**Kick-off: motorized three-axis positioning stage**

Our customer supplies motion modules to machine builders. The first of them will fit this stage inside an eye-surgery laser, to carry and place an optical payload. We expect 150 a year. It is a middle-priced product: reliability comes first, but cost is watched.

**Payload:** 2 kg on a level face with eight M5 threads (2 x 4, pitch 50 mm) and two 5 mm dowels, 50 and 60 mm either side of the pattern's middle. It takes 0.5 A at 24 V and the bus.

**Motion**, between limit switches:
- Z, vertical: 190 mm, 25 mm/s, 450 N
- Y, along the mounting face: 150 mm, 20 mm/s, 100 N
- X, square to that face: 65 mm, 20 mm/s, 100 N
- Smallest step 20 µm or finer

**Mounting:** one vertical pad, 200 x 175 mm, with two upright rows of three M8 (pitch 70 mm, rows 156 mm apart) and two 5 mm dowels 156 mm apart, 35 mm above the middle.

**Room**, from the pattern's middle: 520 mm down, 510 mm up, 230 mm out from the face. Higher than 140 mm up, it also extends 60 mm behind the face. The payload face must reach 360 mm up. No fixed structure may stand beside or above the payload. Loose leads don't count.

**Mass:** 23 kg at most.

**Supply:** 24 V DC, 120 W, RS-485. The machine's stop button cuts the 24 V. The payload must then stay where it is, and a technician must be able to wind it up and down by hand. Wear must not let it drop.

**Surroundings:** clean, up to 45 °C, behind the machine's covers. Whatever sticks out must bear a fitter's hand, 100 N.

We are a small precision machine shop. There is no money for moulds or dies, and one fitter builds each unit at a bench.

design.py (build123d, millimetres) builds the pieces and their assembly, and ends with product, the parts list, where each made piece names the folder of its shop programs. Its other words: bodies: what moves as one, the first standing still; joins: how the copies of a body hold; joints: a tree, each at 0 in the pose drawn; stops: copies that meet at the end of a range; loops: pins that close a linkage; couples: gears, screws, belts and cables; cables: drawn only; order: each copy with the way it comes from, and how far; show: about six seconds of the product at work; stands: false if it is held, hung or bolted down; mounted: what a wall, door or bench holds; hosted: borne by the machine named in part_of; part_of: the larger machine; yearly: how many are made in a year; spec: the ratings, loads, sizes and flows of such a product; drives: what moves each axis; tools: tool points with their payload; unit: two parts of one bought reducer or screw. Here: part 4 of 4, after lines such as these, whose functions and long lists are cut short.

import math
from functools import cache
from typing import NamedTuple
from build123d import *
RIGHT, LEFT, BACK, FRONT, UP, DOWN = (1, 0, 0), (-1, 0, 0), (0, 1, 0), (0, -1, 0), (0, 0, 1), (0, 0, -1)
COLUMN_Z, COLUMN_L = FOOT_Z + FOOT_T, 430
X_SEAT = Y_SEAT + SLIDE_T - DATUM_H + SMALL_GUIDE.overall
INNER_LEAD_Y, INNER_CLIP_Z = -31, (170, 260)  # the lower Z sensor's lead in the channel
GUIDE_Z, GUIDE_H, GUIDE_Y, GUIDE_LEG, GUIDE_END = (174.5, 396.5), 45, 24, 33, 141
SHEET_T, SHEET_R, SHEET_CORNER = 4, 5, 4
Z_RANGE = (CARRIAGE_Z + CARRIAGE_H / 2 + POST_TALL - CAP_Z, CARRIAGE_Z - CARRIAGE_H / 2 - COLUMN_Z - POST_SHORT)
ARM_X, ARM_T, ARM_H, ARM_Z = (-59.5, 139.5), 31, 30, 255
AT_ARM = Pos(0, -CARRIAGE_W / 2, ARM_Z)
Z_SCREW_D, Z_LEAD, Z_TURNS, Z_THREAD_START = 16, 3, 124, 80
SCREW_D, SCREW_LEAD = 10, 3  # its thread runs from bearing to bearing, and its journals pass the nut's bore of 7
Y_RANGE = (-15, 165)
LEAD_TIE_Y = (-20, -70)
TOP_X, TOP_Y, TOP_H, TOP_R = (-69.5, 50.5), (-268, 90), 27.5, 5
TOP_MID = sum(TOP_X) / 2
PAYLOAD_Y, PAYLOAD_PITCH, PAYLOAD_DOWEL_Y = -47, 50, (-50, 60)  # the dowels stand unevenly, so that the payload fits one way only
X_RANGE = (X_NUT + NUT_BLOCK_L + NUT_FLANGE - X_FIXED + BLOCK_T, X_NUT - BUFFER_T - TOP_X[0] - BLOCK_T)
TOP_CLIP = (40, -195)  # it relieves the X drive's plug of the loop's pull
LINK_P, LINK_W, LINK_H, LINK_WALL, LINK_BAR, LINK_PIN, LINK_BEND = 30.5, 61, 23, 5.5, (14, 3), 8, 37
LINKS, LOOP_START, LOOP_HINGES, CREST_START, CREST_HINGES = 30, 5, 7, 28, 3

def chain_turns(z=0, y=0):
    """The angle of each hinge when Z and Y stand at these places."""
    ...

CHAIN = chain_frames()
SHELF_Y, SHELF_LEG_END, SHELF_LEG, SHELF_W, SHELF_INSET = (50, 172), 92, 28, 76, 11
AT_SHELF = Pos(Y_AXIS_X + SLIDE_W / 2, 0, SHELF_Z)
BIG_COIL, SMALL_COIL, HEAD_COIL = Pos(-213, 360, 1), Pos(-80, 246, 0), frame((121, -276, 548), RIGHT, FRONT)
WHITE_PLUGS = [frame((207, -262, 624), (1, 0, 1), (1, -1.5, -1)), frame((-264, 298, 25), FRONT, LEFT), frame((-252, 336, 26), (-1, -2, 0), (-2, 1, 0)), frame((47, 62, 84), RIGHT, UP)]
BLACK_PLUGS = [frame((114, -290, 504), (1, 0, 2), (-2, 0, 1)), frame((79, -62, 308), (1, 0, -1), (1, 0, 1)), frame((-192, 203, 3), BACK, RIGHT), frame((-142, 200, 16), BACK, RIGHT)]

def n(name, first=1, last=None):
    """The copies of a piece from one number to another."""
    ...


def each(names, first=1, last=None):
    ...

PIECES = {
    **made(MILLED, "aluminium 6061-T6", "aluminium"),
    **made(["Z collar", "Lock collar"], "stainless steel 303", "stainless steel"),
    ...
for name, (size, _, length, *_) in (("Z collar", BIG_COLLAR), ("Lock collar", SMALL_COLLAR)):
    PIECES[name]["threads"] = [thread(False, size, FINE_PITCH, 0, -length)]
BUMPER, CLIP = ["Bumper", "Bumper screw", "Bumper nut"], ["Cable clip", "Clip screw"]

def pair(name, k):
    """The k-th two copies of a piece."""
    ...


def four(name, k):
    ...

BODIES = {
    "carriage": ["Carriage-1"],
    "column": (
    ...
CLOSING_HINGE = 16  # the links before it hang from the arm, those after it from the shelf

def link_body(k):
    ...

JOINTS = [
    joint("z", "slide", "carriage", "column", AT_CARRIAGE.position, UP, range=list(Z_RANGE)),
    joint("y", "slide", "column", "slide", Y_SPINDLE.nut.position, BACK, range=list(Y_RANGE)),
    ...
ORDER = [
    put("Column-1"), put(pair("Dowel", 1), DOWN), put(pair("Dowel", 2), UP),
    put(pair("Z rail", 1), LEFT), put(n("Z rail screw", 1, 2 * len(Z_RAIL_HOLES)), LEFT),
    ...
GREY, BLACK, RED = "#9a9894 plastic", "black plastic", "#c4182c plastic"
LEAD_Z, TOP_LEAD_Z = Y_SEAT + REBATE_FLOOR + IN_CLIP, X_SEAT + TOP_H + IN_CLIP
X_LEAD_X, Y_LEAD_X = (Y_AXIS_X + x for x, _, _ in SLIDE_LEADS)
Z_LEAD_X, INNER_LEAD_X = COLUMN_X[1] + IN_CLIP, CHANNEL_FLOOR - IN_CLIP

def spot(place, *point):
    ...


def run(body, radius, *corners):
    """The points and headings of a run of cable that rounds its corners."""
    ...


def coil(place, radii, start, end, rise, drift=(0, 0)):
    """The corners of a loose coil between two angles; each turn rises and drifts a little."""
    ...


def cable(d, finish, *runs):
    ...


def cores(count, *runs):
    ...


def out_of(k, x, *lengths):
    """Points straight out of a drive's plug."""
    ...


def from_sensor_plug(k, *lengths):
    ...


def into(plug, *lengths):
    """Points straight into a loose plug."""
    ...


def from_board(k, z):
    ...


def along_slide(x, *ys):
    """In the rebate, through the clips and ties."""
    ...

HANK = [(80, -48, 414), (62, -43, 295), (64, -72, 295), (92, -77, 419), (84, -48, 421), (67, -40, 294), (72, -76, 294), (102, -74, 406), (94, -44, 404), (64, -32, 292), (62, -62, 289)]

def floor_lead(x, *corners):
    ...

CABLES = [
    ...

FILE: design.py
    cable(4, GREY, run("slide", 15, *from_board(1, LEAD_Z), *along_slide(Y_LEAD_X, 112, -136), (74, -162, LEAD_Z), (78, -200, LEAD_Z), *out_of(0, 9, 34)[::-1])),
    *cores(
        4,
        run("slide", 14, *from_board(2, LEAD_Z), *along_slide(X_LEAD_X, 98, *LEAD_TIE_Y, -141), (110, -146, 642), (134, -175, 634), (135, -200, 636), (135, -200, 651), (127, -200, 658)),
        run("top", 12, *[(TOP_CLIP[0] + x, TOP_CLIP[1], TOP_LEAD_Z) for x in (15, -12)], (0, -190, 688), (-26, -188, 688), *out_of(1, -9, 17)[::-1]),
    ),
    *cores(2, run("slide", 20, *out_of(0, 3, 9), (131, -246, 622), (130, -262, 610), (132, -262, 592), (140, -262, 578), (169, -262, 597), (186, -250, 618), *into(WHITE_PLUGS[0], 22))),
    cable(3.2, GREY, run("slide", 40, *out_of(0, -3, 22), (138, -234, 614), (136, -270, 612), (146, -274, 588), *coil(HEAD_COIL, (28, 31), 0, -770, 4.5, (-2, -2)), (130, -290, 503), *into(BLACK_PLUGS[0]))),
    cable(2, BLACK, run("slide", 20, *from_sensor_plug(2, 6), *along_slide(X_LEAD_X + 3.2, -10, *LEAD_TIE_Y, -90), (78, -120, 638), (86, -165, 634), (98, -205, 615), *from_sensor_plug(7, 24)[::-1])),
    cable(2, BLACK, run("slide", 20, *from_sensor_plug(3, 12), (92, -210, 612), *from_sensor_plug(6, 24)[::-1])),
    cable(2, BLACK, run("top", 9, *from_sensor_plug(4), (-84, -183, 665), (-82, -196, 685), (-50, -214, 685), (-20, -222, 686), (-32, -226, 706), (-49, -226, 708), (-52, -219, 692), *from_sensor_plug(8, 22)[::-1])),
    cable(3, GREY, run("top", 10, *from_sensor_plug(5, 9), (-10, -192, 664), (-77, -192, 664), (-76, -202, 686), *from_sensor_plug(9, 18)[::-1])),
    cable(4, GREY, run("column", 13, *from_sensor_plug(0, 8), *[(INNER_LEAD_X, INNER_LEAD_Y, z) for z in (310, 445)], (9, -30, 480), (9, -30, 535), *from_sensor_plug(1, 33.5)[::-1])),
    cable(4, GREY, run("column", 12.8, *from_sensor_plug(1), (35, -25, 577), (Z_LEAD_X, -25, 577), (Z_LEAD_X, -25, 466), (72, -44, 436), *HANK, *into(BLACK_PLUGS[1]))),
    floor_lead(-9, (10, 150, 60), (0, 330, 24), (-70, 450, 6), (-132, 410, 4), *coil(BIG_COIL * Pos(0, 0, 2.2), (80, 112), -20, -770, 4.3, (1, 5)), *into(WHITE_PLUGS[1], 30)),
    floor_lead(-3, (2, 150, 52), (-20, 270, 8), (-90, 310, 2.2), *coil(BIG_COIL * Pos(4, 0, 2.2), (68, 95), -70, -760, 5, (-2, 4)), (-200, 300, 16), *into(WHITE_PLUGS[2], 24)),
    floor_lead(3, (-6, 150, 44), (-30, 255, 4), (-100, 290, 7), *coil(BIG_COIL * Pos(0, -4, 9), (74, 103), 0, 570, 3), (-240, 270, 12), (-222, 203, 3), *into(BLACK_PLUGS[2])),
    floor_lead(9, (-14, 130, 56), (-16, 170, 14), *coil(SMALL_COIL * Pos(0, 0, 2.2), (72, 62), -10, 830, 4.3, (3, 5)), (-180, 280, 8), (-184, 205, 8), *into(BLACK_PLUGS[3], 14)),
    *cores(2, run("column", 9, *out_of(2, -10, 13), *into(WHITE_PLUGS[3], 12))),
]


FREE_HINGES, SHOW_STEP = (5, 6, 7, 8, CLOSING_HINGE), LINK_P / 2
WAYPOINTS = [(0, 0, 0), (28, 0, -20), (28, 152.5, 56), (-20, 152.5, 56), (-20, 61, -20), (28, 30.5, 30), (0, 0, 0)]  # z, y, x


def show_steps(seconds=6.5):
    poses = []
    for start, end in zip(WAYPOINTS, WAYPOINTS[1:]):
        count = math.ceil(max(abs(b - a) for a, b in zip(start, end)) / SHOW_STEP)
        poses += [[round(a + (b - a) * (k + 1) / count, 2) for a, b in zip(start, end)] for k in range(count)]
    for z, y, x in poses:
        turns = [round(now - drawn, 2) for now, drawn in zip(chain_turns(z, y), chain_turns())]
        hinges = {f"chain {k + 1}": turns[k] for k in range(LINKS + 1) if k not in FREE_HINGES}
        yield {"move": {"z": z, "y": y, "x": x, **hinges}, "seconds": round(seconds / len(poses), 3), "steady": True}


product = {
    "name": "Motorized XYZ positioning stage",
    "yearly": 150,
    "part_of": "eye-surgery laser",
    "stands": False,  # it hangs in the host, whose covers also guard the open belts and screws
    "mounted": ["Carriage-1"] + n("Host screw", 1, 3),
    "pieces": PIECES | {"Host screw": PIECES["Host screw"] | {"hosted": True}},
    "bodies": BODIES,
    "joins": [
        *[[copy, "Column-1", "press"] for copy in four("Dowel", 1)],
        *[[copy, "Chain shelf-1", "press"] for copy in four("Standoff", 1)],  # self-clinching
        *[each(BUMPER[:2], k) + ["glue"] for k in range(1, 5)],  # the urethane comes bonded to the head, and is only pressed onto it in use
        ["Dowel-5", "Z nut bracket-1", "press"],
        *[[copy, "Chain shoe-1", "press"] for copy in pair("Shoe insert", 1)],
        ["Buffer washer-1", "Nut block-2", "glue"],
        *[[copy, "Junction board-1", "solder"] for copy in n("Feed socket") + pair("Board socket", 1)],
        *[each([f"{name} plug", f"{name} socket"], k) + ["press"] for name, k in (("Feed", 1), ("Board", 1), ("Board", 2))],  # held by their contacts and a friction lock
        *[[plug, socket, "press"] for plug, socket in zip(n("Drive plug", 1, 3), pair("Motor heat sink", 1) + n("Z motor drive housing"))],  # they latch
        *[[plug, socket, "press"] for plug, socket in zip(n("Sensor plug", 1, 10), n("Limit sensor", 1, 6) + sorted(2 * pair("Motor heat sink", 1)))],  # held by a friction lock
    ],
    "joints": JOINTS,
    "stops": [
        {"joint": name, "at": at, "between": between}
        for name, ends, pairs in (
            ("z", Z_RANGE, (["Cap plate-1", "Bumper-1"], ["Bumper-3", "Carriage-1"])),
            ("y", Y_RANGE, (["Y stop-1", "Lead nut flange-1"], ["Y stop-2", "Nut block-1"])),
            ("x", X_RANGE, (["Bearing block-3", "Lead nut flange-2"], ["Bearing block-4", "Buffer washer-1"])),
        )
        for at, between in zip(ends, pairs)
    ],
    "loops": [{"between": [link_body(CLOSING_HINGE), link_body(CLOSING_HINGE + 1)], "at": list(CHAIN[CLOSING_HINGE].position), "axis": list(RIGHT)}],
    "couples": [
        {"follows": "z spindle", "drive": "z", "ratio": 360 / Z_LEAD, "between": ["Z screw-1", "Z nut-1"], "unit": True},
        {"follows": "y spindle", "drive": "y", "ratio": 360 / SCREW_LEAD, "between": ["Y screw-1", "Lead nut-1"], "unit": True},
        {"follows": "x spindle", "drive": "x", "ratio": 360 / SCREW_LEAD, "between": ["X screw-1", "Lead nut-2"], "unit": True},
        {"follows": "y rotor", "drive": "y spindle", "between": ["Motor pulley-1", "Screw pulley-1"], "belt": "Y belt-1"},
        {"follows": "x rotor", "drive": "x spindle", "between": ["Motor pulley-2", "Screw pulley-2"], "belt": "X belt-1"},
    ],
    # Z, 39% efficient: 650 N from 0.8 N m at 500 rpm, and the drive limits its torque to 1.5 N m, which gives 1200 N. X and Y, through 20:24 and 41% efficient: 155 N from 0.16 N m at 480 rpm, 225 N at stall.
    "drives": [
        {"joint": "z", "by": ["Z motor stator-1", "Z motor rotor-1"], "rated": 450, "peak": 1200, "speed": 25},
        {"joint": "y", "by": ["Motor stator-1", "Motor rotor-1"], "rated": 100, "peak": 200, "speed": 20},
        {"joint": "x", "by": ["Motor stator-2", "Motor rotor-2"], "rated": 100, "peak": 200, "speed": 20},
    ],
    "tools": [{"on": "Top plate-1", "at": [TOP_MID, PAYLOAD_Y, X_SEAT + TOP_H], "payload_kg": 2}],
    "cables": CABLES,
    "order": ORDER,
    "show": list(show_steps()),
    "spec": {
        "grams": 18000,
        "volts": 24,
        "watts": 120,
        "mates": [["Y motor plate-1", "NEMA 17"], ["Foot plate-1", "NEMA 34"]],
        "loads": [  # the payload, and a fitter's hand on what stands out
            {"on": "Top plate-1", "newtons": 20, "way": list(DOWN), "at": [TOP_MID, PAYLOAD_Y, X_SEAT + TOP_H]},
            {"on": "Chain shelf-1", "newtons": 100, "way": list(DOWN), "at": list(spot(AT_SHELF, SHELF_W - SHEET_CORNER, SHELF_Y[1] - SHEET_CORNER, 0))},
            {"on": "Chain guide-2", "newtons": 100, "way": list(BACK), "at": [GUIDE_END - SHEET_CORNER, GUIDE_Y, COLUMN_Z + GUIDE_Z[1]]},
            {"on": "Chain arm-1", "newtons": 100, "way": list(BACK), "at": list(spot(AT_ARM, ARM_X[1], -ARM_T, 0))},
        ],
    },
}
